Hand-over after the visit to the robot-running labs. Several university teams buy together, about 50 robots a year in all. They want a two-legged humanoid robot that runs road races beside people. They write the gait software themselves and repair at the roadside with hand keys.

What they ask for:

- Twenty driven axes, six in each leg and four in each arm, because their software is written for that. The hands carry nothing.
- About 1.8 m tall, and under 2.05 m for doorways. No wider than 550 mm over shoulders and elbows with the upper arms hanging.
- No more than 55 kg, with points for a hoist that sets it on the start line.
- 40 minutes of running at 8 km/h on one charge, at a mean 1,200 W. Their chargers are for 48 V. The battery is changed by hand without tools.
- A landing puts 1,800 N on one foot. It will sometimes fall on its front.
- Dry, dusty roads, up to 35 °C.
- Emergency stop to ISO 13850, on the body and by radio. The computers must stay on.
- It carries their two scanners. One is 90 mm across and 66 mm high, with four M3 threads on a 48 mm circle. The other is 65 mm square and 38 mm deep, with a dome on its mounting face and four M3 threads on a 64 mm circle. Both look out above the shoulders, with no more than an eighth of the horizon hidden.

Works cost should be near 60,000 euros a robot, with at most 20,000 euros of tooling for the whole project.

We have the usual robot builder's shop, with printing, sheet metal, machining, welding and electronics assembly. Suppliers cover castings, forgings, mouldings, composites, gears, extrusions, heat treatment and coating.

**Design reasoning**

## What one running step asks of each joint

The landing load of 1,800 N sizes the legs. I place it where a flat-footed landing puts it, 30 mm ahead of the ankle.

| Axis | Need, N·m | Rated / peak, N·m |
|---|---|---|
| Hip roll | 1,800 N × 60 mm leg offset = 108 | 65 / 180 |
| Hip yaw | 900 N fore and aft × 60 mm = 54 | 60 / 180 |
| Hip pitch | 1,800 N passing 160 mm from the hip = 288 | 108 / 300 |
| Knee | 1,800 N × 163 mm, bent 45° = 293 | 108 / 300 |
| Ankle pitch | 1,800 N × 30 mm = 54 | 28 / 80 |
| Ankle roll, at the same time | 1,800 N × 9 mm = 16 | 19 / 54 alone |
| Shoulder | 3.2 kg arm, taken at 300 mm = 9.4 | 14 / 40 |

The other arm axes carry less than the shoulder and use the same drive.

## Keeping weight near the hip and width off the shoulders

| Choice | Alternative | Why it loses |
|---|---|---|
| Knee drive 136 mm below the hip, with a link | Drive on the knee axis, 400 mm down | (400/136)² = 8.7 times the drive's swing inertia |
| Two small ankle drives working together | One small drive for each axis | 40 N·m peak against 54 |
| Shoulder pitch drives sunk 45 mm into the torso | Drives outside the wall | 472 + 2 × 45.5 = 563 mm, over the 550 limit |
| Milled leg pieces | Castings | Thighs and shins are handed: four sets of tools for 50 pieces a year each |
| Printed shells and covers | Mouldings | 21 shapes leave under 1,000 euros for each mould |

## Twenty drives from three gear sizes

Each drive has a frameless motor, a planetary reducer and a crossed roller output bearing. The outside diameters are 124, 96 and 58 mm. At the large size, 4.3 N·m × 27 × 0.93 gives 108 N·m. The 300 N·m peak asks about 12 N·m of the motor, so it is for short bursts. Hip roll uses the large gear with a 15 mm motor stack instead of 25 mm.

The hip runs roll, yaw, pitch. The roll drives lie behind the pelvis with their axes 132 mm apart, which leaves 8 mm between the drums. A yoke carries the upright yaw drive, and a bracket under it holds the pitch drive inboard of the thigh. The yaw bearing carries up to 300 N·m from the pitch drive and 180 N·m from the roll drive. The 900 N fore and aft acts 107 mm below it and adds 96 N·m, so the tilting moment is √(396² + 180²) = 435 N·m. On its 65 mm pitch circle that makes 2 × 435/0.065 + 900 + 0.44 × 1,800 = 15.1 kN, against 20.9 kN static.

## A knee driven from above

Crank and shin horn are both 46 mm long, so link, thigh and shin form a parallelogram and knee torque equals drive torque. The horn leans 22° forward. Over the 135° range, the link then stays 22° from one dead centre and 23° from the other.

The worst pull comes with the leg straight and blocked: 300 N·m/(46 mm × sin 22°) = 17.4 kN. Where the link bows round the knee pin, pull and bending together reach about 400 MPa. Steel with 900 MPa yield carries this; 7075 would leave little margin.

The crank overhangs its bearing by 36 mm. The equivalent load is 17.4 × (1 + 2 × 36/85) = 32 kN, against 33.5 kN static. That margin is thin, and the rating must be confirmed with the bearing maker.

## An ankle that yields on the toes

Two drives in the shin turn 55 mm cranks. Rods lead to a heel shaft 55 mm behind the ankle. Moving together they pitch the foot; opposed, they roll it.

A landing on the ball of the foot, 112 mm ahead, asks 202 N·m against 80. Drives for that would put much more mass in the shin. I let the ankle give way instead: at 32° toe-up the foot meets a rubber buffer in the shin. Hip and knee drive the stride, without a toe push-off.

## Battery, computers and scanners in a narrow trunk

Two 8 mm side frames, tied by floor, shelf, deck and an upright tray, carry the torso. The pack slides in low at the front and is held by a thumb screw on each side. Its cells sit 23 mm behind an aluminium face and 6 mm behind the frames' front edges. Four pins behind the case lead a fall on the face into floor and shelf.

The scanners stand one above the other on a mast. Three 9 mm posts on a 54 mm radius hide 9.6° each. Two lifting eyes sit on a bar behind the shoulders.

## What fifty a year allows

| Pieces | Material | Process, and what it asks |
|---|---|---|
| Thighs, shins, hip brackets, pelvis plates, cranks | 7075-T6 | Milled; inside corners rounded for the cutter |
| Drive housings, flanges, hubs | 7075-T6 | Turned, then milled; bearing seats held to H7 or h6 |
| Knee link, ankle cross, heel shaft | 42CrMo4 | Milled or turned from quenched and tempered bar |
| Knee pin | 16MnCr5 | Turned, case-hardened, ground; needle bearings run on it |
| Torso frames and plates | 6061-T6 | Milled from plate, edges tapped |
| Mast pieces | 6061-T6 | Turned or milled |
| Arm tubes | 6061-T6 | Sawn and drilled |
| Shells, covers, hands | PA12 | Powder-printed; walls mostly 2 to 3 mm |
| Side panels, window, light ring | ABS, PC, acrylic | Cut from sheet |
| Ankle buffer | NBR | Cut from sheet |

The tooling limit decides this table: nothing in it needs a mould or a casting pattern. Motors, gear sets, bearings, seals, rod ends, soles, cells, computers and fans are bought.

## Current and data through moving joints

Each limb has one chain of 48 V and CAN, plugged from drive to drive, so a lead can be changed alone. Those through the knee pin and the arm yaw drive get one plug fitted in place. The leg leads are AWG12 down to the knee, and AWG18 from there to the ankle drives. At the arm yaw joint a 3.1 mm lead runs through the drive's hollow centre, 4.7 mm at its narrowest, and twists there.

Two transistor switches in series feed the drives. The stop button and the radio receiver act on both switches, and the computers are fed separately.

## Building and roadside repair

1. Build each drive on the bench; all but the roll drives get their covers there.
2. Bolt up the pelvis with the roll and yaw drives, cover the roll drives, then add the pitch brackets and pitch drives.
3. Build each leg aside and screw it to its hip flange.
4. Build the torso frame and electronics, then fit arms, mast and cables.
5. Close the shells and slide in the battery.

With the drive off its bracket, a motor leaves its gear as one unit once the tie screws are out and the encoder tube's set screw is slack.

## Against the brief

| Target | Verdict |
|---|---|
| Twenty axes | Met: 6 + 6 + 4 + 4 |
| About 1.8 m, under 2.05 m | Met: 1,845 mm |
| 550 mm wide | Met: 472 mm at the elbows |
| 55 kg | Missed: about 63 kg. Drives and legs must become lighter at the same torque, at a higher cost: with the extra 8 kg, in proportion, the knee would need 293 × 63/55 = 336 N·m against 300, and a charge would last 41 × 55/63 = 36 minutes |
| Hoist points | Met: two eyes, 140 kg each; they lie 140 mm behind the hip axis, so the robot hangs leaning forward |
| 1,800 N landing | Missed on the ball of the foot, where the ankle yields. Not shown on the flat foot: the knee needs 293 of 300 N·m and the ankle 54/80 + 16/54 = 97% of its peak, on estimated levers, and at 63 kg knee, hip pitch and ankle all fall short. The levers must be worked out from the teams' gait, and these drives made stronger if the weight stays. Can the teams' gait always land flat? If not, the ankle drives need, with roll at the same time, 202/80 + 16/54 = 2.8 times their peak torque, and the shins grow heavier |
| 40 minutes at 1,200 W | Missed at 63 kg, with 36 minutes: the weight must come down or the pack grow. To be tested at 55 kg: 48 V × 17 Ah/1,200 W = 41 minutes, with no reserve |
| 8 km/h | To be tested |
| 48 V chargers | To be tested with the teams' chargers, which must stop at 13 × 4.2 V = 54.6 V. The pack's contacts are dead until a pilot pair is bridged and the button on its charge display is on, so each robot comes with a charging lead that has the matching socket at one end and a socket for their chargers' plug at the other |
| Battery change without tools | Met; the computers restart |
| Scanner view | Met for the round scanner: posts hide 29° and the leads about 6°, of 45° allowed. To be tested for the domed one, whose beam height under its plate is not given |
| ISO 13850 stop | Missed as drawn: it cuts the drives at once, even at a run. The delayed stop below is to be tested; button and radio receiver are fitted, and the computers keep their supply. The shell behind the red button is white and must be yellow there |
| Falls, dust, 35 °C | To be tested; outputs have lip seals, but the covers are vented, so the driver boards need a coating against dust. Each drive's rms torque over a stride must first be worked out against its rating at 35 °C, and so must the blow of a fall on face and mast |
| Repair with hand keys | To be tested at the roadside |
| Works cost and tooling | Not costed; shared drive sizes, milling and printing serve them, but parts and tooling must be priced before release |

Three more weak spots remain. There are no brakes, so without power the robot sinks down while the drivers short the motors. At a run it could fall on someone, and on slack ankles even a crouch topples, so a stop must first make it halt and kneel under power, and a safety timer must then open both switches. Tests must set that delay, and the distance runners keep in case the pack itself fails. In full stride the hip pitch covers meet at about 20° of inward roll, so the controller must keep the legs apart. Standing on the ball of one foot takes 69 N·m, which the ankle holds for seconds only.

Neither the delayed stop nor the charging lead nor any change to weight, leg drives, pack, driver boards or shell colour is in the model that follows. The stop, the weight, the running time, the flat landing and the missing prices hold up its release; the ankles do so until the teams confirm flat landings or the drives are stronger.

design.py (build123d, millimetres) builds the pieces and their assembly, and ends with product, the parts list, where each made piece names the folder of its shop programs. Its other words: bodies: what moves as one, the first standing still; joins: how the copies of a body hold; joints: a tree, each at 0 in the pose drawn; loops: pins that close a linkage; couples: gears, screws, belts and cables; order: each copy with the way it comes from, and how far; show: about six seconds of the product at work; yearly: how many are made in a year; spec: the ratings, loads, sizes and flows of such a product; drives: what moves each axis; tools: tool points with their payload; balances: it walks, flies, swims or balances; harnesses: wires and cables with their ends, holds and runs, cut to length; tolerances: datums, sizes and fits that matter, by piece. Part 1 of 5:

FILE: design.py
"""Running humanoid robot: twenty driven axes, 1.8 m tall.

Links are drawn for the left side of the standing robot, with x forward, y to the left and z up.
A drive's output face lies on z = 0 and its body below."""
import math
from bisect import bisect
from contextlib import contextmanager
from functools import cache
from itertools import accumulate
from typing import NamedTuple

from build123d import *


LEFT, RIGHT = 1, -1

# Skeleton, from the point midway between the hip centres
HIP_Y = 66  # roll and yaw axes
HIP_DROP = 145  # down to the pitch axis
LEG_Y = 126  # middle plane of knee and ankle
THIGH = 400
SHIN = 455
SHOULDER_Y, SHOULDER_Z = 190, 480
UPPER_ARM = 300
FOREARM = 230

# Each range holds for its axis alone. The controller keeps the ankle cranks within 50 (40 with the knee past 115), so that
# pitch and roll do not reach their ends together, and it keeps the limbs off each other and off the torso
RANGES = {"hip roll": (-25, 25), "hip yaw": (-40, 40), "hip pitch": (-45, 100), "knee": (0, 135), "ankle pitch": (-30, 45), "ankle roll": (-25, 25),
          "shoulder pitch": (-150, 150), "shoulder roll": (-10, 120), "arm yaw": (-90, 90), "elbow": (0, 135)}
STRIDE = {"hip roll": (1, -4), "hip yaw": (15, -3), "hip pitch": (81, -21), "knee": (113, 28), "ankle pitch": (0, 15), "ankle roll": (0, 0),
          "shoulder pitch": (-44, 68), "shoulder roll": (18, 4), "arm yaw": (-5, -17), "elbow": (98, 87)}
LEAN = 6
LANDING = 1800  # newtons on one foot: three times the weight
HIP_HEIGHT = 959

# Threads: pitch, clearance hole, cap head, counterbore, hexagon key
PITCH = {2: 0.4, 2.5: 0.45, 3: 0.5, 4: 0.7, 5: 0.8, 6: 1, 8: 1.25}
CLEAR = {2: 2.4, 2.5: 2.9, 3: 3.4, 4: 4.5, 5: 5.5, 6: 6.6, 8: 9}
COARSE = {2: 2.6, 2.5: 3.1, 3: 3.8}  # clearance holes in plastics
HEAD = {2: 3.8, 2.5: 4.5, 3: 5.5, 4: 7, 5: 8.5, 6: 10, 8: 13}
COUNTERBORE = {2.5: 5.1, 3: 6.2, 4: 7.6, 5: 9.5, 6: 11}
KEY = {2: 1.5, 2.5: 2, 3: 2.5, 4: 3, 5: 4, 6: 5, 8: 6}
TAPPING, TAPPING_PILOT = 2.9, 2.3  # screws in printed nylon
PUSH, SLIP, BOND, SNUG, PRESS, FIRM, TIGHT = 0.02, 0.05, 0.06, 0.01, 0.02, 0.03, 0.04  # on diameter: three plays, four interferences
LEAD_IN = 0.4


class Ring(NamedTuple):
    bore: float
    od: float
    width: float


class Bolts(NamedTuple):
    size: float
    circle: float
    count: int


class Motor(NamedTuple):
    od: float
    stack: float
    length: float
    gap_d: float
    bore: float
    rim: float
    slots: int
    poles: int
    lead: float


PILOT = 1.5  # the flange enters its link so far
RUNNING_GAP = 1  # between a link and the bracket that holds its drive
SPIGOT = 3  # the housing enters its bracket so far
SHIM = 0.5  # behind the output bearing: picked at assembly, so that the closed housings nip its split ring by 0.02 to 0.05
DEPTH_BAND = 0.03  # plus or minus, on each depth that the shim makes up for
AIR_GAP = 0.6
LIP_SQUEEZE = 0.8  # of the output seals, on diameter
SEAL_RAMP = (1.4, 1.5)  # on diameter, and long: a cone of 25 degrees leads the lip on to the flange
BOARD = 1.6
TUBE_BORE, TUBE_OD, TUBE_CHAMFER = 5, 6, 0.2  # encoder tube and cable way
TUBE_LIP, CABLE_WAY = 1.5, 4.7  # the tube slides up to a lip in the flange, whose narrower bore keeps a cable off the tube's edge
TUBE_HUB, FLANGE_WEB, FLANGE_POCKET = 14, 3, 6  # of the leg drives' flanges: hub, web, and the pocket behind the large one's
SET_SCREW, SET_SCREW_Z, SET_SCREW_WAY = (3, 4), -3.6, 3.7  # it holds the tube; slackened, it lets the motor come off with tube, magnet and board
OUTPUT_MAGNET = Ring(6.05, 10, 2.5)
ROTOR_MAGNET_GAP, OUTPUT_MAGNET_GAP, NOSE_GAP = 1.5, 0.5, 3.5  # from the board; the encoder chips then lie in 25 to 95 mT
HUB_KEY, SHAFT_KEYWAY, HUB_KEYWAY = (3, 6), 1.8, 1.4  # DIN 6885: side and length, and the depths
CARRIER_WEB, STAGE_PLATE, BEARING_NIP, DRIVE_PIN = 2, 1.5, 0.2, 6
HOOD_W, HOOD_ROOT, HOOD_X, SKIRT, COVER_H = 60, 23, 79, 12, 15.5
STEP_X, STEP_Z, HOOD_TIE = 92, 11.4, (87, 12)  # the hood ends in a lower step, to which both cables are tied
COVER_NIP = 0.3  # the cover stands off the housing, so that its screws clamp the board
LUG = BOARD - COVER_NIP  # four lugs on the housing centre and clock the board
GAP_PAD, SINK_BASE, SINK_RIB, SINK_BOSS_R = 2.5, 1.6, 2, 7


class Drive(NamedTuple):
    name: str
    od: float
    plate: float  # thickness of the bracket
    spigot: float
    seal: Ring
    bearing: Ring
    lip: float
    stages: tuple  # number and width of the planets, from the output
    sun: float  # pitch diameters
    ring: float
    motor: Motor
    rotor_bearing: Ring
    wall: float  # of the rotor hub and the bearing boss
    mount: Bolts
    output: Bolts
    carrier: Bolts
    ties: Bolts
    cover: Bolts
    dowel: float
    magnet: Ring  # of the rotor's encoder
    variant: str = ""  # another motor on the same gear

    motor_name = property(lambda d: d.variant or d.name)
    front = property(lambda d: -PILOT - RUNNING_GAP - d.plate)
    bearing_z = property(lambda d: d.front - d.lip - d.bearing.width)
    wall_z = property(lambda d: d.bearing_z - sum(width + STAGE_PLATE for _, width in d.stages) - 1)
    register = property(lambda d: 2 * d.ties.size)  # the motor housing's rim reaches so far over the ring gear, which centres it
    split_z = property(lambda d: d.wall_z + d.register)  # where the two housings seat on each other
    motor_z = property(lambda d: d.wall_z - 4 - d.motor.length / 2)  # middle of the stack
    hub_z = property(lambda d: d.motor_z - d.motor.stack / 2 - 3.5)
    rotor_bearing_z = property(lambda d: d.hub_z + 7)
    board_z = property(lambda d: d.motor_z - d.motor.length / 2 - 3)
    nose_z = property(lambda d: d.board_z + NOSE_GAP)  # end of hub and sun shaft
    stub_z = property(lambda d: d.bearing_z + d.carrier.size + BEARING_NIP)  # end of the flange, short of the carrier's hub
    orbit = property(lambda d: (d.sun + d.ring) / 2)
    drive_pin = property(lambda d: d.carrier.size + 1)
    planet_pin = property(lambda d: 2 * d.carrier.size - 2)
    sink_d = property(lambda d: d.motor.od - 13)
    board_d = property(lambda d: d.motor.od + 2)
    lead_r = property(lambda d: (d.motor.od + d.motor.gap_d) / 4 - 0.5)


LARGE = Drive("Large", 124, 8, 98, Ring(84, 92, 4), Ring(70, 100, 13), 3, ((4, 10), (3, 3)), 21, 88.2, Motor(115, 25, 38, 87, 72, 2.8, 24, 28, 2.6), Ring(15, 24, 5), 2.5,
              Bolts(5, 112, 8), Bolts(6, 58, 8), Bolts(6, 58, 4), Bolts(4, 117, 8), Bolts(2.5, 119.5, 4), 5, Ring(46, 50, 2.5))
MEDIUM = Drive("Medium", 96, 7, 77, Ring(66, 72, 4), Ring(50, 80, 13), 3, ((4, 9), (3, 3)), 17, 71.4, Motor(85, 23, 34, 63, 51, 2.2, 18, 20, 2), Ring(15, 24, 5), 2,
               Bolts(4, 88, 8), Bolts(5, 40, 8), Bolts(5, 38, 4), Bolts(3, 90.5, 8), Bolts(2.5, 90.5, 4), 4, Ring(46, 50, 2.5))
SMALL = Drive("Small", 58, 5.5, 41, Ring(34, 38, 3), Ring(25, 41, 8), 2, ((6, 5), (6, 2), (3, 2)), 15, 34.5, Motor(50, 14, 22, 35, 26, 1.6, 18, 20, 1.4), Ring(10, 19, 5), 1.25,
              Bolts(3, 50, 6), Bolts(4, 26, 6), Bolts(3, 17, 3), Bolts(2, 53.5, 4), Bolts(2, 54, 4), 3, Ring(25, 29, 2.5))
ROLL = LARGE._replace(variant="Roll", motor=LARGE.motor._replace(stack=15, length=28))

PHASE_STEP = {"Large": 20, "Medium": 27, "Small": 27}  # degrees between the phase wires
SMALL_SOCKETS, ANKLE_SOCKETS = [(19, 7.2), (19, -7.2)], [(17.5, 6.5), (17.5, -6.5)]  # on the small boards of arms and ankles: in, out
SMALL_COVER_H, BRIDGE_X, BRIDGE_H = 7, -20, 3.2  # the small covers have a bridge for a cable tie in line with each socket
YAW_STEM, YAW_LEAD_D = 42, 3.1  # the arm yaw drive's cover has a stem, to which the twisting lead is tied on the axis
POWER_SOCKET, BUS_SOCKET = (26.5, 11.5), {"Large": (45, 26.5), "Medium": (23, 26)}  # under the hood, in and out: XT90 for the supply, JST GH for the bus
BRANCH_ANGLE, BRANCH_R, BRANCH_PEGS = 115, 50.5, (4.32, 2.35)  # sockets of the ankle branch, Micro-Fit 43650: their pins, and their pegs from there

# Pelvis
PELVIS_TOP, PELVIS_PLATE, PELVIS_DECK, PELVIS_ARCH = 84, 14, 11, 58
PELVIS_HALF, PELVIS_FRONT = 92, 88
ROLL_FLANGE_X, YAW_FLANGE_Z, PITCH_FLANGE_Y = -70, -57, 84  # from the hip centre
REAR_FACE = ROLL_FLANGE_X - PILOT - RUNNING_GAP
REAR_POCKET, RAIL_POCKET, POCKET_FLOOR = [(0, 30, 8.5), (42, 67, 8.5), (-42, 67, 8.5)], (7, 28, -9, 9), 3  # in the rear plate, and beside each floor screw in the top plate
REAR_SCREWS_Y, FRONT_SCREWS_Y, PELVIS_DOWEL_Y = (14, 50, 80), (20, 72), 34
YOKE_R, YOKE_WALL_Z, YOKE_GAP, YOKE_FRONT = 52, -26, 56, 72.5
ROLL_BEARING, ROLL_HOOD_TILT = Ring(17, 30, 7), 22.5  # front bearing of the roll axis
JOURNAL_D, JOURNAL_NECK, JOURNAL_SCREWS = 50, 21, Bolts(3, 39, 6)
BRACKET_UNDERSIDE, BRACKET_RING_Y, BRACKET_R = -78, 58, 66

# Thigh, from the hip pitch axis in the leg's middle plane
HIP_FLANGE_Y = HIP_Y + PITCH_FLANGE_Y - LEG_Y
KNEE_DRIVE_Z, KNEE_FLANGE_Y = -136, 12
THIGH_OUT, THIGH_FRONT, HIP_R, KNEE_DRUM_R, KNEE_R = 66, 68, 68, 68, 30
FORK_IN, FORK_OUT = 20, 34
THIGH_SLOPE = (-196, -316)
THIGH_BOW = (THIGH_FRONT - 260, -262, 260)  # centre and radius of the front edge
THIGH_WINDOWS = [[(-42, -199, 5.5), (-8, -288, 5.5), (0, -209, 5.5)], [(6, -222, 5.5), (14, -290, 5.5), (50, -252, 5.5)],
                 [(57, -256, 5.5), (27, -287, 5.5), (57, -296, 5.5)], [(8, -209, 5.5), (57, -243, 5.5), (57, -181, 5.5)]]
THIGH_RIM = 4
EAR_POCKET = [(14, -342, 6.5), (4, -368, 6.5), (35, -368, 6.5), (47, -332, 6.5)]
THIGH_RELIEF = [(-246, 34), (-280, 25)]  # the truss is thinned from inside: down to this height, out to this plane
EDGE_WINDOWS = [[(35, 12, 3.5), (35, -34, 3.5), (60, -22, 3.5), (60, 6, 3.5)], [(60, -30, 3.5), (33, -44, 3.5), (60, -72, 3.5)], [(33, -54, 3.5), (33, -106, 3.5), (61, -82, 3.5)],
                [(60, -92, 3.5), (33, -115, 3.5), (60, -128, 3.5)], [(34, -124, 3.5), (34, -166, 3.5), (60, -160, 3.5), (60, -137, 3.5)]]
CHEEK_WINDOWS = [[(4, -206, 5.5), (8, -232, 5.5), (50, -228, 5.5), (50, -190, 5.5)], [(2, -254, 8.5), (44, -300, 8.5), (50, -250, 8.5)]]
CHEEK_POCKET, CHEEK_SKIN = [(-34, -196, 8.5), (-6, -272, 40), (-5, -304, 8.5), (7, -314, 8.5), (5, -340, 8.5), (-9, -346, 8.5), (-16, -372, 8.5), (33, -372, 8.5), (55, -305, 60), (55, -196, 8.5)], 3
CHEEK_BOSSES = [(-44, -92), (-62.5, KNEE_DRIVE_Z), (-44, -180), (62.5, -184), (62.5, -240), (61.5, -286), (-6, -320)]
CHEEK_DOWELS = [(-51.5, -101), (-4, -332)]
THIGH_WALL = [(100, -372), (56, -330), (57, -300), (58, -272)]  # the front wall's inside, up from its lower end
SHELL = 2.5  # printed covers
HIP_COVER_SCREWS, CRANK_COVER_SCREWS = Bolts(3, 121, 3), Bolts(3, 104, 3)
VENT_PITCH, VENT_W, VENT_TIP, VENT_R = 6.5, 2.8, 10, 38  # two fans of slots in each
KNEE_NEEDLES, KNEE_WASHER = (Ring(22, 28, 12), Ring(20, 26, 12)), Ring(23, 38, 1.5)  # in the thigh's ear and in the cheek
KNEE_PIN_HEAD, KNEE_PIN_FILLET, KNEE_FELT = Ring(13.5, 32, 2), 0.6, Ring(19.6, 34, 3.5)
KNEE_CAP_D, KNEE_CAP_H, KNEE_CAP_SCREWS = 50, 5, Bolts(2.5, 43.5, 4)
KNEE_CRANK, CRANK_CHEEK, HORN_ANGLE = 46, 8, 22  # the horn leans forward from the shin's axis
LINK_Y, LINK_SHANK, LINK_EYE, LINK_NEEDLE = -4, 9, 28, Ring(14, 20, 12)  # the needle bearings in its eyes
CRANK_PIN, HORN_PIN, HORN_PIN_TOP, KEEPER_REACH = 28, 32, 14.5, 10.7  # each pin is pushed to a shoulder, and kept by the head of a screw beside it
LINK_LENGTH = THIGH + KNEE_DRIVE_Z
# A post between ear and cheek carries a buffer for each end of the range: its tilt and, from the knee axis, its face, back and ends.
# The shin meets them a degree past the ends. Folded, 300 N m presses 4.3 kN on 20 x 36, and the link stays 19 degrees short of its dead centre
KNEE_BUFFERS, KNEE_BUFFER_W = {"fold": (20, 0.4, 12.4, 59, 87), "stretch": (-35, -25, -31, 31, 49)}, 36
POST_NOSE, POST_BACK, POST_RIB, POST_RIB_Y = (-12, 51), [(4, 80, 5), (-12, 90, 3)], [(36, 69, 6), (36, 84, 6), (-12, 90, 3)], 7  # the rib ties the post to the ear, beside the link

# Shin, from the knee axis
SHIN_HALF, BLADE_HALF, ANKLE_FORK_IN, ANKLE_FORK_OUT, ANKLE_R = 19, 12, 16.5, 28, 21
ANKLE_DRIVES = {"upper": (-80, 1), "lower": (-152, -1)}  # height, and the side of the crank
ANKLE_DRUM_R, ANKLE_CRANK, CRANK_T = 33, 55, 9.5
BALL_D, BALL_W, ROD_END_REACH, ROD_END_FREE = 19, 16, 42, 24
ROD_Y = SHIN_HALF + RUNNING_GAP + CRANK_T + BALL_W / 2
NEEDLE, ROD_TUBE = Ring(12, 16, 10), Ring(6.8, 12, 20)  # the tube is tapped so deep
ANKLE_CAP_D, ANKLE_CAP_SCREWS = 30, Bolts(2.5, 23, 3)
SHIN_CABLE_WAY = (21, -116)  # between the ankle drives

# Foot, from the ankle centre
CROSS_HALF, UPRIGHT, UPRIGHT_R, HEEL_SHAFT = 20, 22, 13, 14
# The toe upright meets a buffer in the shin's crotch at 32 degrees toe-up. The whole landing load on the ball presses it with 6.5 kN, to 42 degrees; the rods would touch at 50
CROTCH, CROTCH_RIB, ANKLE_BUFFER_W, ANKLE_BUFFER_FACE = 43, (-3, 5, 30), 20, [(11, 23), (27.5, 33.5)]  # the rib behind the buffer: back, front and underside
JOURNAL_FOOT, ROLL_PIN, PITCH_PIN = 7, 24, 55  # the roll journals stand on shoulders in the cross, and the pitch pin floats between the caps
THRUST_WASHER, END_FLOAT = Ring(12.1, 24, 1.5), 0.1  # on each of the four journals
FOOT_TOP, FOOT_PLATE, FOOT_BALL = -33, 10, 112
FOOT_LINE = [(-130, FOOT_TOP), (48, FOOT_TOP, 100), (FOOT_BALL, -47, 130), (200, -22)]
FOOT_UNDERSIDE = [(-130, -37), (-96, -37, 30), (-68, FOOT_TOP - FOOT_PLATE, 30), (56, FOOT_TOP - FOOT_PLATE, 96), (FOOT_BALL, -51, 134), (200, -25.5)]  # the plate thins to 4 at heel and toes
FOOT_RIDGE, RIDGE_FALL = [(-30, -41), (30, -41), (0, -27)], 0.075  # its section at the toe upright
FOOT_PLAN = [(-70, 0, 36), (12, -231, -200), (FOOT_BALL, 0, 49), (160, 0, 28), (FOOT_BALL, 0, 49), (12, 231, -200)]
FOOT_SCREWS = [(31, 7), (31, -7), (-28, 7), (-28, -7), (-56, 0)]
SOLE_FLARE = [(-80, 6), (-68, 10), (-55, 8), (-40, 4.5), (-20, 2)]  # height, and how far the foam stands out round the plate
SOLE_LINE = [(-130, -56), (-84, -78, 90), (118, -78, 190), (204, -34)]
SOLE_GROOVE = [(-130, -50), (0, -56, 200), (100, -66, 150), (204, -38)]

# Torso
TORSO_TOP, TORSO_HALF, FRAME_T = 540, 97.5, 8
FRAME_Y = TORSO_HALF - SHELL - FRAME_T  # inner face of the side frames
FRAME_BACK, FRAME_FRONT = -90, 70  # the frame inside the shells
SHELF_Z, DECK_Z, SEAM_Z, BAY_TOP = 210, TORSO_TOP - SHELL - FRAME_T, 400, 212
SEAM = 0.5
TORSO_ROWS = [(PELVIS_TOP, -106, 85, 90, 88), (BAY_TOP, -110, 85, 90, 88), (222, -110, 85, 94, 60), (474, -118, 85, 105, 60),
              (532, -114, 77, 86, 66), (TORSO_TOP, -108, 74, 80, 64)]  # height, back, front corner, front, half width of the front
WINDOW_Z, WINDOW_HALF, WINDOW_T = (228, 468), 54, 1.5
SPINE_X, SPINE_TOP = -24, 436  # the tray with computers, power board and radio stop
FLOOR_SCREWS = [(x, y) for x in (-45, -10, 25, 60) for y in (-74, 74)]
FOOT_OF_FRAME = [(x, PELVIS_TOP + 0.5 + FRAME_T / 2) for x in (-74, -58, 7, 36, 48)]
FRAME_SCREWS = FOOT_OF_FRAME + [(x, z + FRAME_T / 2) for z in (SHELF_Z, DECK_Z - 0.5) for x in (-72, 0, 42)] + [(SPINE_X + FRAME_T / 2, z) for z in (250, 410)]
FRAME_BAYS = [(-78, 50, 96, 206), (-78, -28, 222, 280), (-12, 58, 222, 280), (-78, -28, 292, 422)]
SHOULDER_BAYS = [(-12, 58, 292, 460), (-78, -40, 440, 524)]  # these follow the shoulder ring
PANEL_SCREWS = [(x, z) for x in (-84, 64) for z in (104, 246, 384)] + [(SPINE_X + FRAME_T / 2, z) for z in (SHELF_Z + FRAME_T / 2, 384)]
SHOULDER_COVER_SCREWS = [(x, z) for x in (-84, 64) for z in (412, 514)]
CHEST_SCREWS_Z, BEZEL_SCREWS_Z, BACK_SCREWS_Z, LOW_BACK_SCREWS_Z = (230, 500), (116, 184), (230, 404, 500), (116, 184)
BATTERY_BACK, BATTERY_HALF, BATTERY_Z, BATTERY_FACE = -62, FRAME_Y - 0.5, (PELVIS_TOP + FRAME_T, SHELF_Z - 2), 87  # case and cells
CELL, CELL_PITCH, PLENUM, HOLDER_T = (21, 70), (23, 26), 10, 5  # the cells lie across, behind the frames' front edges and 23 clear of the face
BATTERY_STOP, FAN_GASKET = (6, 20), Ring(57, 67, 5.5)  # four pins behind the case lead a blow on its handle into floor and shelf
BATTERY_KNOB, HANDLE_Z, HANDLE_HALF, DISPLAY = (58, 142), 148, 76, (-28, 190)
DOCK_Y, PACK_FAN_AT = 46, (-81, 0, 165)  # the fan blows through the pack, whose air leaves at its top front edge
GRIP = (10, 286)  # low rails on both sides; the robot is held by the handle behind its neck, and lifted by the eyes
BAR_Z, AERIAL, EYE = 462, (-172, 147), (-140, 72)
CARRY_X, CARRY_HALF, CARRY_H, CARRY_D = -146, 50, 46, 12
POWER_BOARD_Z, POWER_BOARD_SIZE, POWER_BOARD_HOLES, STANDOFF = 290, (150, 110), (140, 100), 6
COMPUTER_Z, COMPUTER_SIZE, COMPUTER_HOLES = {"Motion": 272, "Navigation": 380}, (112, 100, 42), (126, 80)
FAN, FAN_HOLES, FAN_AT = Ring(57, 60, 15), 50, (44, 400)
BRAKE_SIZE = (100, 30, 12)  # the resistor's body; the tray is its heat sink
STOP_AT, STOP_PANEL, RECEIVER_Z, BRAKE_Z, IMU_X = (-114, 0, 330), 3.5, 384, 419, 50
ARM_CABLE_WAY, ROOF_CABLE_WAY = (-58, SEAM_Z), (-72, 10)

# Sensor mast, from the top of the deck
MAST_X = -6
NECK_BASE, NECK_D, NECK_TOP = 10, 80, 56
MAST_SCREWS = [(x, y) for x in (-20, 20) for y in (-61, 61)]
NECK_SCREWS, SCANNER_SCREWS, DOME_SCREWS, DISC_SCREWS = Bolts(4, 70, 4), Bolts(3, 48, 4), Bolts(3, 64, 4), Bolts(3, 116, 3)
SCANNER_PLATE, TOP_PLATE = Ring(38, 122, 5), Ring(48, 128, 4)
POST_R, POST_ANGLES, POST_D, POST = 54, (110, 180, 250), 9, 120
LIDAR_PORT = 145  # degrees, between two posts
LIGHT_RING, DISC_D, DISC_H = Ring(106, 129, 6), 140, 38

# Arms
PITCH_FLANGE = 120.5  # shoulder pitch output, from the middle
SHOULDER_RING_D, SHOULDER_BORE, SHOULDER_RING_SCREWS = 104, 70, Bolts(4, 90, 6)
ROLL_FLANGE, ELBOW_FLANGE, YAW_FLANGE = -40.5, -36.5, -70  # from the shoulder and elbow centres
SHOULDER_R, SHOULDER_FRONT, SHOULDER_NECK_R = 38, 48, 35
ELBOW_R, ELBOW_OUT, ELBOW_NECK, FOREARM_CUP = 32.5, 46, 74, 62
LINK_T, SPIGOT_L, TUBE_PLAY = 8, 14, 0.25
FOREARM_FLARE = (104, -30)  # the link blends into the tube along a cone, up to this diameter and height
COLLAR_D, COLLAR_L, ARM_STOP_R = 74, 20, 29  # the stop pin and its slot
UPPER_TUBE, FOREARM_TUBE = Ring(59, 62, UPPER_ARM + YAW_FLANGE - ELBOW_NECK - 8), Ring(45, 48, FOREARM - FOREARM_CUP - 6)
PALM = [(4, -17, 17, -22, 22, 2.3), (30, -17, 17, -31, 33, 2.6), (60, -15, 17, -41, 38, 3), (90, -10, 13, -42, 36, 3)]
FINGERS = [[(26, 3, -78), (28, -5, -112), (27, -22, -130), (26, -38, -134)], [(7, 4, -80), (7, -7, -115), (7, -27, -130), (7, -43, -129)],
           [(-13, 3, -78), (-14, -8, -110), (-13, -27, -123), (-12, -42, -121)], [(-31, 1, -74), (-34, -8, -100), (-33, -23, -111), (-31, -36, -110)],
           [(20, -3, -30), (43, -13, -60), (50, -26, -86), (44, -38, -106)]]
FINGER_D = (19, 18, 16, 14)  # a rigid, half-closed hand without creases

# Cable clips: bore, outside, width; the screw stands beside the loop
CLIP_SIZES = {"Thick": Ring(8.9, 11.5, 9), "Medium": Ring(5.5, 8, 9), "Thin": Ring(4.7, 7.2, 9)}
CLIP_REACH, CLIP_FOOT = 9, 2.4
GROMMET, SHOULDER_GROMMET, ROOF_GROMMET = Ring(10, 14, 1.5), Ring(14, 16, SMALL.plate), Ring(5.4, 12, SHELL)  # bore, hole and wall

# ---------------------------------------------------------------- Features

CUT, KEEP = Mode.SUBTRACT, Mode.INTERSECT
DOWN = (Align.CENTER, Align.CENTER, Align.MAX)
UP = (Align.CENTER, Align.CENTER, Align.MIN)
X, Y, Z = Vector(1, 0, 0), Vector(0, 1, 0), Vector(0, 0, 1)
HERE = Location()


def polar(r, degrees, centre=(0, 0)):
    return centre[0] + r * math.cos(math.radians(degrees)), centre[1] + r * math.sin(math.radians(degrees))


def spot(point, out, x=None):
    """A place on a face: its z points out of the material."""
    return Plane(point, x_dir=x if x is not None else Z if abs(out.X) > 0.9 else X, z_dir=out).location


def handed(place, side):
    """The same place on the left or the right limb."""
    plane = Plane(place)
    return spot(*(Vector(v.X, side * v.Y, v.Z) for v in (plane.origin, plane.z_dir, plane.x_dir)))


def under(z):
    """A place at height z that looks down."""
    return Pos(0, 0, z) * Rot(180, 0, 0)


def circle(bolts, at=HERE, start=None):
    first = 180 / bolts.count if start is None else start
    return [at * Pos(*polar(bolts.circle / 2, first + k * 360 / bolts.count)) for k in range(bolts.count)]


def chain(arcs):
    """A face from corners (one point) and arcs (three points), joined by straight lines."""
    edges = []
    for arc, following in zip(arcs, arcs[1:] + arcs[:1]):
        if len(arc) == 3:
            edges.append(Edge.make_three_point_arc(*arc))
        if (following[0] - arc[-1]).length > 1e-6:
            edges.append(Edge.make_line(arc[-1], following[0]))
    return Face(Wire(edges))


def outline(corners):
    """A polygon of (u, v) or (u, v, corner radius)."""
    points, arcs = [Vector(c[0], c[1]) for c in corners], []
    for k, (corner, p) in enumerate(zip(corners, points)):
        if len(corner) == 2:
            arcs.append((p,))
            continue
        a, b = (points[k - 1] - p).normalized(), (points[(k + 1) % len(points)] - p).normalized()
        half = math.acos(a.dot(b)) / 2
        run, rise = corner[2] / math.tan(half), corner[2] / math.sin(half) - corner[2]
        arcs.append((p + a * run, p + (a + b).normalized() * rise, p + b * run))
    return chain(arcs)


def belt(wheels):
    """The outline of a belt led anticlockwise round circles (u, v, radius); a negative radius presses in from outside."""
    normals = [math.atan2(b[1] - a[1], b[0] - a[0]) - math.acos((a[2] - b[2]) / math.dist(a[:2], b[:2])) for a, b in zip(wheels, wheels[1:] + wheels[:1])]
    arcs = []
    for k, (u, v, r) in enumerate(wheels):
        wrap = (normals[k] - normals[k - 1]) % math.tau - (math.tau if r < 0 else 0)
        arcs.append(tuple(Vector(*polar(r, math.degrees(normals[k - 1] + wrap * t), (u, v))) for t in ((0, 0.5, 1) if r else (0,))))
    return chain(arcs)


def eased(shape, r):
    """The outline with all its sharp corners rounded, as a cutter leaves them."""
    face = shape.face()
    way = lambda edge, v: edge.tangent_at(0 if (edge @ 0 - Vector(v)).length < 1e-4 else 1)
    ways = lambda v: [way(e, v) for e in face.edges() if any(v.is_same(w) for w in e.vertices())]
    return face.fillet_2d(r, [v for v in face.vertices() if abs(ways(v)[0].dot(ways(v)[-1])) < 0.9999])


def oblong(u0, u1, v0, v1, r=0):
    return outline([(*p, r) if r else p for p in ((u0, v0), (u1, v0), (u1, v1), (u0, v1))])


def disc(d, u=0, v=0):
    return Face(Wire.make_circle(d / 2, Plane((u, v, 0))))


def both_ways(corners):
    """Half an outline, and its mirror image about the v axis."""
    return corners + [(-c[0], *c[1:]) for c in reversed(corners) if c[0]]


def prism(faces, axis, start, end, mode=Mode.ADD):
    """Extrudes outlines drawn in (y, z) along X, in (x, z) along Y, or in (x, y) along Z."""
    plane = Plane.YZ if axis is X else Plane.XZ if axis is Y else Plane.XY
    laid_out = [Pos(axis * min(start, end)) * (plane * f) for f in (faces if isinstance(faces, list) else [faces])]
    return extrude(laid_out, abs(end - start), dir=axis, mode=mode)


def turned(profile, at=HERE, mode=Mode.ADD):
    """Revolves (diameter, z) corners; a third number chamfers that corner."""
    points, section = [Vector(c[0] / 2, c[1]) for c in profile], []
    for k, (corner, p) in enumerate(zip(profile, points)):
        section += [p + (q - p).normalized() * corner[2] for q in (points[k - 1], points[(k + 1) % len(points)])] if len(corner) == 3 else [p]
    return revolve(at * (Plane.XZ * outline([(p.X, p.Y) for p in section])), Axis.Z.located(at), mode=mode)


def drill(places, d, depth):
    with Locations(*places):
        Cylinder(d / 2, depth, align=DOWN, mode=CUT)


def boss(places, d, height):
    with Locations(*places):
        Cylinder(d / 2, height, align=UP)


def tap(places, size, depth, through=False):
    drill(places, size, depth)
    if not through:
        drill(places, size - PITCH[size], depth + 2.5 * PITCH[size])


def counterbore(places, size, grip, above, holes=CLEAR):
    """Holes for cap screws whose heads bear at these places."""
    drill(places, holes[size], grip)
    drill([p * Pos(0, 0, above) for p in places], COUNTERBORE[size] + holes[size] - CLEAR[size], above)


def seat(place, d, depth):
    """A fitted bore with its lead-in."""
    turned([(0, 0), (d + 2 * LEAD_IN, 0), (d, -LEAD_IN), (d, -depth), (0, -depth)], place, CUT)


def mount_screws(drive, at=HERE):
    return circle(drive.mount, at * Pos(0, 0, -PILOT - RUNNING_GAP - drive.mount.size))


def output_screws(drive, grip, at=HERE):
    return circle(drive.output, at * Pos(0, 0, grip))


def drive_seat(drive, at):
    """Pilot bore and screw holes in the bracket that holds a drive."""
    seat(at * under(drive.front), drive.spigot, drive.plate)
    counterbore(mount_screws(drive, at), drive.mount.size, drive.plate - drive.mount.size, drive.mount.size)


def flange_seat(drive, at, grip, above):
    """Pilot recess, dowel hole and screw holes in the link that a drive turns."""
    seat(at * under(-PILOT), drive.seal.bore + SLIP, PILOT)
    drill([at * Pos(drive.output.circle / 2, 0) * under(0)], drive.dowel + 0.1, drive.dowel)
    counterbore(output_screws(drive, grip, at), drive.output.size, grip, above)


def other_hand(side):
    if side == RIGHT:
        mirror(about=Plane.XZ, mode=Mode.REPLACE)


# ---------------------------------------------------------------- Drives


def make_gear_housing(d):
    back, nose = d.split_z, d.front + SPIGOT
    with BuildPart() as housing:
        turned([(d.seal.od, nose, LEAD_IN), (d.spigot - SLIP, nose, LEAD_IN), (d.spigot - SLIP, d.front), (d.od, d.front, LEAD_IN), (d.od, back, LEAD_IN),
                (d.bearing.od, back, LEAD_IN), (d.bearing.od, d.front - d.lip), (d.seal.od, d.front - d.lip)])
        drill(ring_keys(d, under(back)), d.dowel + 1.2, d.bearing_z - back - 1)  # keyways of the ring gear
        tap(circle(d.mount, Pos(0, 0, d.front)), d.mount.size, 2 * d.mount.size + 1)
        drill(tie_screws(d), CLEAR[d.ties.size], d.front - back)
        heads, notch = [p.position for p in tie_screws(d)], HEAD[d.ties.size] + 1.1
        prism([belt([(p.X * k, p.Y * k, notch / 2) for k in (1, 2)]) for p in heads], Z, heads[0].Z, d.front, CUT)
        for places, floor in zip(lightening_holes(d, under(back)), (3 * d.mount.size + 2.5, 3)):
            drill(places, lightening_d(d), d.front - back - floor)
    return housing.part


def lightening_holes(d, at):
    """In the walls of both housings: those that end behind the mounting threads, and those that pass between them."""
    wall = Bolts(0, (d.od + d.bearing.od) / 2, 8)
    return [circle(wall, at, 15) + circle(wall, at, 30)] if d is SMALL else [circle(wall, at), circle(wall._replace(count=16), at)]


def lightening_d(d):
    return (d.od - d.bearing.od) / 2 - 2.9


def ring_keys(d, at):
    return circle(Bolts(0, d.bearing.od, 4), at, 0)


def tie_length(d):
    return 5 * int((d.front - d.split_z + d.ties.size - 0.5) / 5)


def ties(d, at):
    return circle(d.ties, at, 45)


def tie_screws(d):
    """At the knee the worst one carries 2 kN in a landing and 5.2 kN with the straight leg blocked; its proof load is 8.5."""
    return ties(d, Pos(0, 0, d.wall_z + tie_length(d)))


def make_motor_housing(d):
    m, b = d.motor, d.rotor_bearing
    with BuildPart() as housing:
        turned([(b.od + PUSH, d.wall_z, LEAD_IN), (d.bearing.od, d.wall_z), (d.bearing.od, d.split_z, LEAD_IN), (d.od, d.split_z, LEAD_IN),
                (d.od, d.board_z), (m.od + BOND, d.board_z), (m.od + BOND, d.motor_z + m.stack / 2), (m.od - m.rim, d.motor_z + m.stack / 2), (m.od - m.rim, d.wall_z - 3.5),
                (b.od + 2 * d.wall, d.wall_z - 3.5), (b.od + 2 * d.wall, d.rotor_bearing_z - 2), (b.od - 3, d.rotor_bearing_z - 2), (b.od - 3, d.rotor_bearing_z), (b.od + PUSH, d.rotor_bearing_z)])
        tap(ties(d, Pos(0, 0, d.split_z)), d.ties.size, d.register + 1.2)
        drill(sum(lightening_holes(d, Pos(0, 0, d.split_z)), []), lightening_d(d), d.register)
        prism([(lug & (disc(d.od) - disc(m.od + BOND))).face() for lug in board_lugs(d)], Z, d.board_z - LUG, d.board_z)
        tap(circle(d.cover, under(d.board_z - LUG)), d.cover.size, 6.5)
    return housing.part


def board_lugs(d, play=0):
    return [disc(d.cover.size + 3.3 + play, *polar(d.cover.circle / 2, 45 + 90 * k)) for k in range(d.cover.count)]


def flange_pocket(d):
    return disc(d.output.circle - 2 * d.output.size) - disc(TUBE_HUB)


def tube_screw(d):
    """The set screw's outer end; its way in passes between two output screws, outside the seal."""
    return Rot(0, 0, 180) * spot((TUBE_OD / 2 + SET_SCREW[1], 0, SET_SCREW_Z), X)


def make_output_flange(d):
    shoulder, back = d.bearing_z + d.bearing.width, under(d.stub_z)
    race, land = (d.bearing.bore + d.bearing.od) / 2 - 3, shoulder + 0.5
    with BuildPart() as flange:
        turned([(CABLE_WAY, 0, 0.8), (d.seal.bore, 0, LEAD_IN), (d.seal.bore, land + SEAL_RAMP[1]), (d.seal.bore - SEAL_RAMP[0], land), (race, land), (race, shoulder),
                (d.bearing.bore, shoulder), (d.bearing.bore, d.stub_z, LEAD_IN), (CABLE_WAY, d.stub_z)])
        seat(back, TUBE_OD + PUSH, -d.stub_z - TUBE_LIP)
        if d is not SMALL:
            prism(flange_pocket(d), Z, d.stub_z + FLANGE_POCKET + FLANGE_WEB, 0, CUT)
        if d is LARGE:
            prism(flange_pocket(d), Z, d.stub_z, d.stub_z + FLANGE_POCKET, CUT)
        mouth = [tube_screw(d) * Pos(0, 0, 0.1)]
        tap(mouth, SET_SCREW[0], SET_SCREW[1] + 1, through=True)
        drill(flipped(mouth), SET_SCREW_WAY, d.seal.bore / 2)
        tap(circle(d.output), d.output.size, flange_thread(d))
        drill([Pos(d.output.circle / 2, 0)], d.dowel - PRESS, d.dowel + 2)
        tap(circle(d.carrier, back), d.carrier.size, carrier_screw(d) - 0.4)
        drill(circle(d.carrier, back, 0), d.drive_pin - PRESS, DRIVE_PIN + 1)
    return flange.part


def flange_thread(d):
    return 6.6 if d is SMALL else 2 * d.output.size + 2


def carrier_screw(d):
    return 8 if d is SMALL else 12


def carrier_screws(d):
    """Their heads are sunk in the carrier's back, out of the gears' way."""
    return circle(d.carrier, under(d.bearing_z - CARRIER_WEB + d.carrier.size + 0.2))


def key_foot(d):
    return d.rotor_bearing.bore / 2 - SHAFT_KEYWAY


def hub_bore(d):
    return d.rotor_bearing.bore - (FIRM if d is SMALL else TIGHT + SNUG)


def make_rotor_hub(d):
    m, top, shrunk = d.motor, d.motor_z + d.motor.stack / 2 + 2, hub_bore(d)
    pilot, shoulder = d.magnet.bore - BOND, d.board_z + ROTOR_MAGNET_GAP + d.magnet.width
    nose = [] if d is SMALL else [(m.bore + 3, d.hub_z), (d.magnet.od, d.hub_z)]
    with BuildPart() as hub:
        turned([(m.bore - 2 * d.wall, top), (m.bore - BOND, top, LEAD_IN), (m.bore - BOND, d.hub_z + 1.5), (m.bore + 3, d.hub_z + 1.5), *nose, (d.magnet.od, shoulder),
                (pilot, shoulder), (pilot, d.nose_z), (shrunk, d.nose_z), (shrunk, d.hub_z + 4, LEAD_IN), (m.bore - 2 * d.wall, d.hub_z + 4)])
        if d is not SMALL:
            prism(oblong(0, d.rotor_bearing.bore / 2 + HUB_KEYWAY, -(HUB_KEY[0] + PUSH) / 2, (HUB_KEY[0] + PUSH) / 2), Z, d.nose_z, d.hub_z + 4, CUT)
            drill(circle(Bolts(0, 32, 6), Pos(0, 0, d.hub_z + 4)), 10.5, d.hub_z + 4 - d.nose_z)
    return hub.part


def make_rotor_spacer(d):
    bearing = d.rotor_bearing
    with BuildPart() as spacer:
        turned([(bearing.bore + 0.1, 0), (bearing.bore + 2.8, 0), (bearing.bore + 2.8, 3), (bearing.bore + 0.1, 3)])
    return spacer.part


def make_encoder_tube(d):
    with BuildPart() as tube:
        end = d.board_z + OUTPUT_MAGNET_GAP
        turned([(TUBE_BORE, -TUBE_LIP, TUBE_CHAMFER), (TUBE_OD, -TUBE_LIP), (TUBE_OD, end), (TUBE_BORE, end, TUBE_CHAMFER)])
    return tube.part


def phase_leads(d):
    """Where the three phase wires pass through the driver board."""
    return [polar(d.lead_r, 180 + k * PHASE_STEP[d.name]) for k in (-1, 0, 1)]


def half_bridges(d):
    """The middle of each phase's two transistors."""
    return [(x + d.motor.lead + (3 if d is SMALL else 5.3), y) for x, y in phase_leads(d)]


def thermistor_leads(d):
    return [(way * 1.27, -d.lead_r) for way in (-1, 1)]


def make_driver_board(d):
    with BuildPart() as board:
        prism(disc(d.board_d), Z, 0, BOARD)
        prism([disc(TUBE_OD + 1)] + board_lugs(d, 0.1), Z, 0, BOARD, CUT)
        prism([disc(d.motor.lead + 0.3, *p) for p in phase_leads(d)] + [disc(0.9, *p) for p in thermistor_leads(d)], Z, 0, BOARD, CUT)
        if d is LARGE:
            drill([Rot(0, 0, a * BRANCH_ANGLE) * Pos(BRANCH_R + BRANCH_PEGS[0], b * BRANCH_PEGS[1], BOARD) for a in (1, -1) for b in (1, -1)], 3, BOARD)
    return board.part


def arc_slot(r, width, start, end):
    middle = (start + end) / 2
    return chain([tuple(Vector(*polar(radius, a)) for a in angles) for radius, angles in ((r + width, (start, middle, end)), (r, (end, middle, start)))])


def cover_screws(d):
    return circle(d.cover, Pos(0, 0, 4))


def make_drive_cover(d):
    """Cover of the large and medium drives, with a hood over the plugs. It frames the heat sink and clamps the board's rim to the housing, which ends at z = 0."""
    r, half, strap = d.od / 2, HOOD_W / 2, CLIP_SIZES["Thick"].bore / 2 + 1
    with BuildPart() as cover:
        prism(outline([(HOOD_ROOT, -SKIRT), (HOOD_X, -SKIRT, 8), (HOOD_X, 2, 2), (STEP_X, 2, 4), (STEP_X, STEP_Z + 2.2, 1), (HOOD_X, STEP_Z + 2.2),
                       (HOOD_X, COVER_H + 0.5, 1), (HOOD_ROOT, COVER_H + 0.5)]), Y, -half, half)
        prism(oblong(-half, half, -2 * SKIRT, COVER_H + 0.5, 3), X, 0, STEP_X, KEEP)
        turned([(0, COVER_H), (d.od - 14, COVER_H), (d.od + 1, 8), (d.od + 6, 0), (d.od + 6, -SKIRT), (0, -SKIRT)])
        turned([(0, COVER_H - 2), (d.motor.od - 8, COVER_H - 2), (d.motor.od - 1, 10), (d.motor.od - 1, BOARD), (d.board_d + 0.5, BOARD), (d.board_d + 0.5, 0),
                (d.od + 0.6, 0), (d.od + 0.6, -SKIRT), (0, -SKIRT)], mode=CUT)
        prism(outline([(0, -SKIRT), (STEP_X, -SKIRT), (STEP_X, STEP_Z), (HOOD_X - 2.5, STEP_Z), (HOOD_X - 4.5, COVER_H - 2), (0, COVER_H - 2)]), Y, 2 - half, half - 2, CUT)
        prism([Pos(HOOD_TIE[0], way * HOOD_TIE[1] + y) * oblong(-2, 2, -0.9, 0.9) for way in (1, -1) for y in (-strap, strap)], Z, STEP_Z, COVER_H, CUT)
        boss(circle(d.cover, Pos(0, 0, BOARD)), d.cover.size + 5, 3)
        counterbore(cover_screws(d), d.cover.size, 4, COVER_H, COARSE)
        prism(disc(d.od + 0.6), Z, 0, COVER_NIP, CUT)
        prism([(lug & disc(d.od + 0.6)).face() for lug in board_lugs(d, 0.6)], Z, 0, BOARD, CUT)
        prism(disc(d.sink_d + 0.4), Z, 0, COVER_H + 0.5, CUT)
        prism([Rot(0, 0, a) * oblong(r - 6, r + 4, -1.5, 1.5) for a in (70, 90, 110, 155, 180, 205, 250, 270, 290)], Z, 4, COVER_H, CUT)
        if d is LARGE:
            for reach, floor in ((r + 4, BOARD), (r, 0)):  # sockets of the ankle branch
                prism([Rot(0, 0, way * BRANCH_ANGLE) * oblong(r - 14, reach, -9, 9) for way in (1, -1)], Z, floor, COVER_H - 4, CUT)
    return cover.part


def over_the_bridge(d):
    return belt([(*centre, SINK_BOSS_R) for centre in half_bridges(d)])


def make_heat_sink(d):
    """The cover's ribbed face. Its boss takes the bridge's heat, 12 W at rated torque, through the gap pad."""
    ledge, top = COVER_H - 2, COVER_H + 0.5
    under_side = top - SINK_RIB - SINK_BASE
    with BuildPart() as sink:
        turned([(0, under_side), (d.sink_d + 4, under_side), (d.sink_d + 4, ledge), (d.sink_d, ledge), (d.sink_d, top), (0, top)])
        prism(over_the_bridge(d), Z, BOARD + GAP_PAD, under_side)
        prism([disc(across) - disc(across - 9) for across in range(d.sink_d - 3, 12, -12)], Z, top - SINK_RIB, top, CUT)
    return sink.part


def make_gap_pad(d):
    with BuildPart() as pad:
        prism(over_the_bridge(d), Z, BOARD, BOARD + GAP_PAD)
    return pad.part


def small_sockets(kind):
    return ANKLE_SOCKETS if kind == "Ankle" else SMALL_SOCKETS


def make_small_cover(kind="Small"):
    """In the arms a rounded nozzle leads the cable through the board into the encoder tube, clear of the edges of both."""
    d, height = SMALL, SMALL_COVER_H
    window = oblong(-4.8, 6.2, -5.7, 5.7, 1) if kind == "Ankle" else oblong(-4.2, 4.2, -7, 7, 1)
    with BuildPart() as cover:
        turned([(0, height), (d.od, height, 1.5), (d.od, COVER_NIP), (d.board_d + 0.5, COVER_NIP), (d.board_d + 0.5, BOARD), (d.motor.od - 0.5, BOARD), (d.motor.od - 0.5, height - 1.5), (0, height - 1.5)])
        boss(circle(d.cover, Pos(0, 0, BOARD)), d.cover.size + 3.4, 4 - BOARD)
        prism(disc(d.od), Z, 0, height, KEEP)
        prism(board_lugs(d, 0.6), Z, 0, BOARD, CUT)
        drill(cover_screws(d), COARSE[d.cover.size], 4)
        drill([p * Pos(0, 0, 3) for p in cover_screws(d)], 5.4, 3)
        prism([Pos(*socket) * window for socket in small_sockets(kind)], Z, BOARD, height, CUT)
        prism([arc_slot(v, 1.6, a, a + 50) for v in (9, 13) for a in (95, 155, 215)], Z, height - 1.5, height, CUT)
        for _, y in small_sockets(kind):
            prism(oblong(BRIDGE_X - 4, BRIDGE_X + 4, height, height + BRIDGE_H) - oblong(BRIDGE_X - 2, BRIDGE_X + 2, height, height + BRIDGE_H / 2), Y, y - 2, y + 2)
        if kind != "Ankle":
            prism(disc(CABLE_WAY + 2), Z, 0, height)
            revolve(Plane.XZ * outline([(0, 0), (CABLE_WAY / 2, 0), (CABLE_WAY / 2, height, 2), (5, height), (5, height + 1), (0, height + 1)]), Axis.Z, mode=CUT)
        if kind == "Arm yaw":
            face, tie = YAW_LEAD_D / 2, height + YAW_STEM
            prism(outline([(5, height), (13.5, height), (face + 5.5, tie + 5, 2), (face, tie + 5, 2), (face, tie - 5, 2), (5, tie - 12)]) - oblong(face + 2, face + 3.6, tie - 2, tie + 2), Y, -2, 2)
    return cover.part


def make_stator_stack(d):
    m = d.motor
    with BuildPart() as stack:
        turned([(m.gap_d, -m.stack / 2), (m.od, -m.stack / 2), (m.od, m.stack / 2), (m.gap_d, m.stack / 2)], Pos(0, 0, d.motor_z))
        with Locations((0, 0, d.motor_z)), PolarLocations(m.gap_d / 2, m.slots):
            Box(2.4, 1.2, m.stack, mode=CUT)
    return stack.part


def make_stator_windings(d):
    m = d.motor
    outer, inner, tall = m.od - 2 * m.rim, m.gap_d + 2.6, (m.length - m.stack) / 2
    with BuildPart() as windings:
        for end in (Pos(0, 0, d.motor_z), under(d.motor_z)):
            turned([(inner, m.stack / 2), (outer, m.stack / 2), (outer, m.length / 2, tall / 4), (inner, m.length / 2, tall / 4)], end)
        for leads, wire in ((phase_leads(d), m.lead), (thermistor_leads(d), 0.6)):
            boss([under(d.motor_z - m.length / 2) * Pos(*p) for p in leads], wire, 3 + BOARD + 0.8)
    return windings.part


def make_rotor(d):
    m = d.motor
    outer, half = m.gap_d - 2 * AIR_GAP, m.stack / 2 + 2
    with BuildPart() as rotor:
        turned([(m.bore, -half), (outer, -half), (outer, half), (m.bore, half)], Pos(0, 0, d.motor_z))
        with Locations((0, 0, d.motor_z)), PolarLocations(outer / 2, m.poles):
            Box((outer - m.bore) / 2, 0.5, 2 * half, mode=CUT)
    return rotor.part


def make_ring_gear(d):
    with BuildPart() as ring:
        turned([(d.ring, d.wall_z), (d.bearing.od - PUSH, d.wall_z, LEAD_IN), (d.bearing.od - PUSH, d.bearing_z - SHIM, LEAD_IN), (d.ring, d.bearing_z - SHIM)])
        boss(ring_keys(d, Pos(0, 0, d.split_z + 0.3)), d.dowel + 1.1, d.bearing_z - d.split_z - 1.6)
    return ring.part


def planets(d, count, z):
    return circle(Bolts(0, d.orbit, count), under(z), 90)


def make_planet_carrier(d):
    """Output carrier. Its hub enters the bearing and stops short of the flange, so that the screws clamp the inner ring; pressed pins take the torque.
    Like the planets' pins, they are jig-ground to js5 and to a position of 0.01."""
    size, top, back = d.carrier.size, d.bearing_z + d.carrier.size, d.bearing_z - CARRIER_WEB
    bore, web = d.carrier.circle - 2 * size - 2, d.bearing.bore + 2 * size
    with BuildPart() as carrier:
        turned([(bore, top), (d.bearing.bore - PUSH, top, LEAD_IN), (d.bearing.bore - PUSH, d.bearing_z), (web, d.bearing_z), (web, back), (bore, back)])
        boss(planets(d, d.stages[0][0], back), d.planet_pin, d.stages[0][1] - 0.5)
        for place in circle(d.carrier, Pos(0, 0, top), 0):
            turned([(0, 0), (d.drive_pin, 0), (d.drive_pin, DRIVE_PIN, LEAD_IN), (0, DRIVE_PIN)], place)
        counterbore(carrier_screws(d), size, CARRIER_WEB, size + 0.2)
    return carrier.part


def make_gear_train(d):
    z = d.bearing_z - CARRIER_WEB
    with BuildPart() as train:
        for (count, width), following in zip(d.stages, d.stages[1:] + (None,)):
            boss(planets(d, count, z), (d.ring - d.sun) / 2 - 0.6, width)
            if following:
                boss([under(z)], d.sun, width)
                arms = [(p.position.X, p.position.Y, d.planet_pin / 2 + 1) for p in planets(d, following[0], z)]
                prism(belt(arms[::-1]), Z, z - width - STAGE_PLATE, z - width)
            z -= width + STAGE_PLATE
        drill(flipped(planets(d, d.stages[0][0], d.bearing_z - CARRIER_WEB)), d.planet_pin + SLIP, d.stages[0][1])
        drill([Pos(0, 0, d.bearing_z)], TUBE_OD + 1, d.bearing_z - z)
    return train.part


def make_sun_shaft(d):
    b, top = d.rotor_bearing, d.wall_z + d.stages[-1][1] + 0.5
    collar, journal = d.rotor_bearing_z + 2 * b.width, b.bore + SNUG
    with BuildPart() as shaft:
        turned([(TUBE_OD + 1, top), (d.sun, top), (d.sun, d.wall_z + 0.5), (b.bore + 2.8, d.wall_z + 0.5), (b.bore + 2.8, collar), (journal, collar), (journal, d.nose_z, LEAD_IN), (TUBE_OD + 1, d.nose_z)])
        if d is not SMALL:
            half = (HUB_KEY[0] + PUSH) / 2
            prism(oblong(-half, half, d.nose_z - 2, d.hub_z + 4 + half, half), X, key_foot(d), b.bore, CUT)
    return shaft.part


# ---------------------------------------------------------------- Standard parts


def make_ring(size):
    with BuildPart() as ring:
        turned([(size.bore, 0), (size.od, 0), (size.od, size.width), (size.bore, size.width)])
    return ring.part


def make_bearing_ring(size, outer):
    pitch, half, roller = (size.bore + size.od) / 2, size.width / 2, (size.od - size.bore) / 9
    fit, land, tip = (size.od, pitch + 0.5, pitch + 2 * roller + 0.1) if outer else (size.bore, pitch - 0.5, pitch + 2 * roller)
    with BuildPart() as ring:
        turned([(fit, 0, 0.3), (land, 0), (land, half - roller), (tip, half), (land, half + roller), (land, size.width), (fit, size.width, 0.3)])
    return ring.part


def make_ball_bearing_ring(size, outer):
    land = size.bore + 0.32 * (size.od - size.bore)
    return make_ring(size._replace(bore=land + 0.4) if outer else size._replace(od=land))

def make_grommet(size, flange, rim):
    """size: its bore, and the hole and thickness of the wall, whose face lies on z = 0."""
    wide, back = size.od + 2 * rim, -size.width
    with BuildPart() as grommet:
        turned([(size.bore, flange, 0.7), (wide, flange, 0.4), (wide, 0), (size.od, 0), (size.od, back), (wide, back), (wide, back - flange, 0.4), (size.bore, back - flange, 0.7)])
    return grommet.part


def make_seal(size):
    middle = (size.bore + size.od) / 2
    with BuildPart() as seal:
        turned([(size.od, 0), (size.od, size.width), (size.bore + 1, size.width), (size.bore - LIP_SQUEEZE, 1), (size.bore + 1, 0.5), (middle, size.width - 1), (size.od - 1.2, size.width - 1), (size.od - 1.2, 0)])
    return seal.part


def make_screw(standard, size, length):
    tip = [(size, -length, 0.12 * size), (0, -length)]
    with BuildPart() as screw:
        if standard == "ISO4762":
            top, key = size, KEY[size]
            turned([(0, top), (HEAD[size], top, size / 10), (HEAD[size], 0), (size, 0), *tip])
        elif standard == "ISO10642":
            top, key = 0, 0.63 * size
            turned([(0, 0), (2.24 * size, 0), (size, -0.62 * size), *tip])
        elif standard == "ISO4026":
            top, key = 0, size / 2
            turned([(0, 0), (size, 0, 0.12 * size), *tip])
        elif standard == "TAPPING":
            top, key = 0.83 * size, 0.63 * size
            turned([(0, top), (1.9 * size, top, 1), (1.9 * size, 0), (size, 0), (size, 0.8 * size - length), (0.2 * size, -length), (0, -length)])
        else:
            top, key = 0.55 * size, 0.63 * size
            turned([(0, top), (0.8 * size, top), (1.7 * size, 0.22 * size), (1.75 * size if size == 8 else 1.9 * size, 0), (size, 0), *tip])
        prism(outline([polar(key / math.sqrt(3), 60 * k) for k in range(6)]), Z, top - 0.4 * size, top, CUT)
    return screw.part


def make_dowel(d, length):
    with BuildPart() as pin:
        turned([(0, 0), (d, 0, 0.3), (d, length, 0.3), (0, length)])
    return pin.part


def make_pull_dowel(d, length):
    with BuildPart() as pin:
        turned([(0, 0), (d, 0, 0.6), (d, length, 0.2), (0, length)])
        drill([Pos(0, 0, length)], 6.8, 12)
    return pin.part


def make_key(side, length):
    with BuildPart() as key:
        prism(oblong(0, side, -side / 2, side / 2), Z, 0, length)
    return key.part


def make_hexagon(across, height, bore):
    with BuildPart() as nut:
        prism(outline([polar(across / math.sqrt(3), 60 * k) for k in range(6)]), Z, 0, height)
        drill([Pos(0, 0, height)], bore, height)
    return nut.part


# ---------------------------------------------------------------- Sculpted bodies


def section(x, y0, y1, z0, z1, n, mid, slope, side):
    """The outline across X at x: y0 to y1 wide at height mid, z0 to z1 high. n: 2 an ellipse, 3 full, 6 nearly square; (above, below) if they differ. Both halves lean in from mid by slope, the draft."""
    y, half, edges = (y0 + y1) / 2, (y1 - y0) / 2, []
    for high, power in zip((z1 - mid, z0 - mid), n if isinstance(n, tuple) else (n, n)):
        if abs(high) < 1e-6:
            edges.append(Edge.make_line((x, y1, mid), (x, y0, mid)))
            continue
        lean = min(slope * abs(high), 0.6 * half)
        turns = [k * math.pi / 400 for k in range(401)]
        rise = [abs(math.sin(t)) ** (2 / power) if 0 < k < 400 else 0 for k, t in enumerate(turns)]
        fine = [Vector(x, y + (half - lean * r) * math.copysign(abs(math.cos(t)) ** (2 / power), math.cos(t)), mid + high * r) for t, r in zip(turns, rise)]
        run = [0, *accumulate((b - a).length for a, b in zip(fine, fine[1:]))]
        spots = [(bisect(run, s := run[-1] * k / 12) - 1, s) for k in range(1, 12)]
        points = [fine[0], *(fine[i] + (fine[i + 1] - fine[i]) * ((s - run[i]) / (run[i + 1] - run[i])) for i, s in spots), fine[-1]]
        ways = [Vector(0, -lean, way * high).normalized() * (run[-1] / 12) for way in (1, -1)]
        edges.append(Edge.make_spline(points, ways, parameters=list(range(13)), scale=False))
    return Wire([edges[side < 0], Edge.make_line((x, y0, mid), (x, y1, mid))] if side else edges)
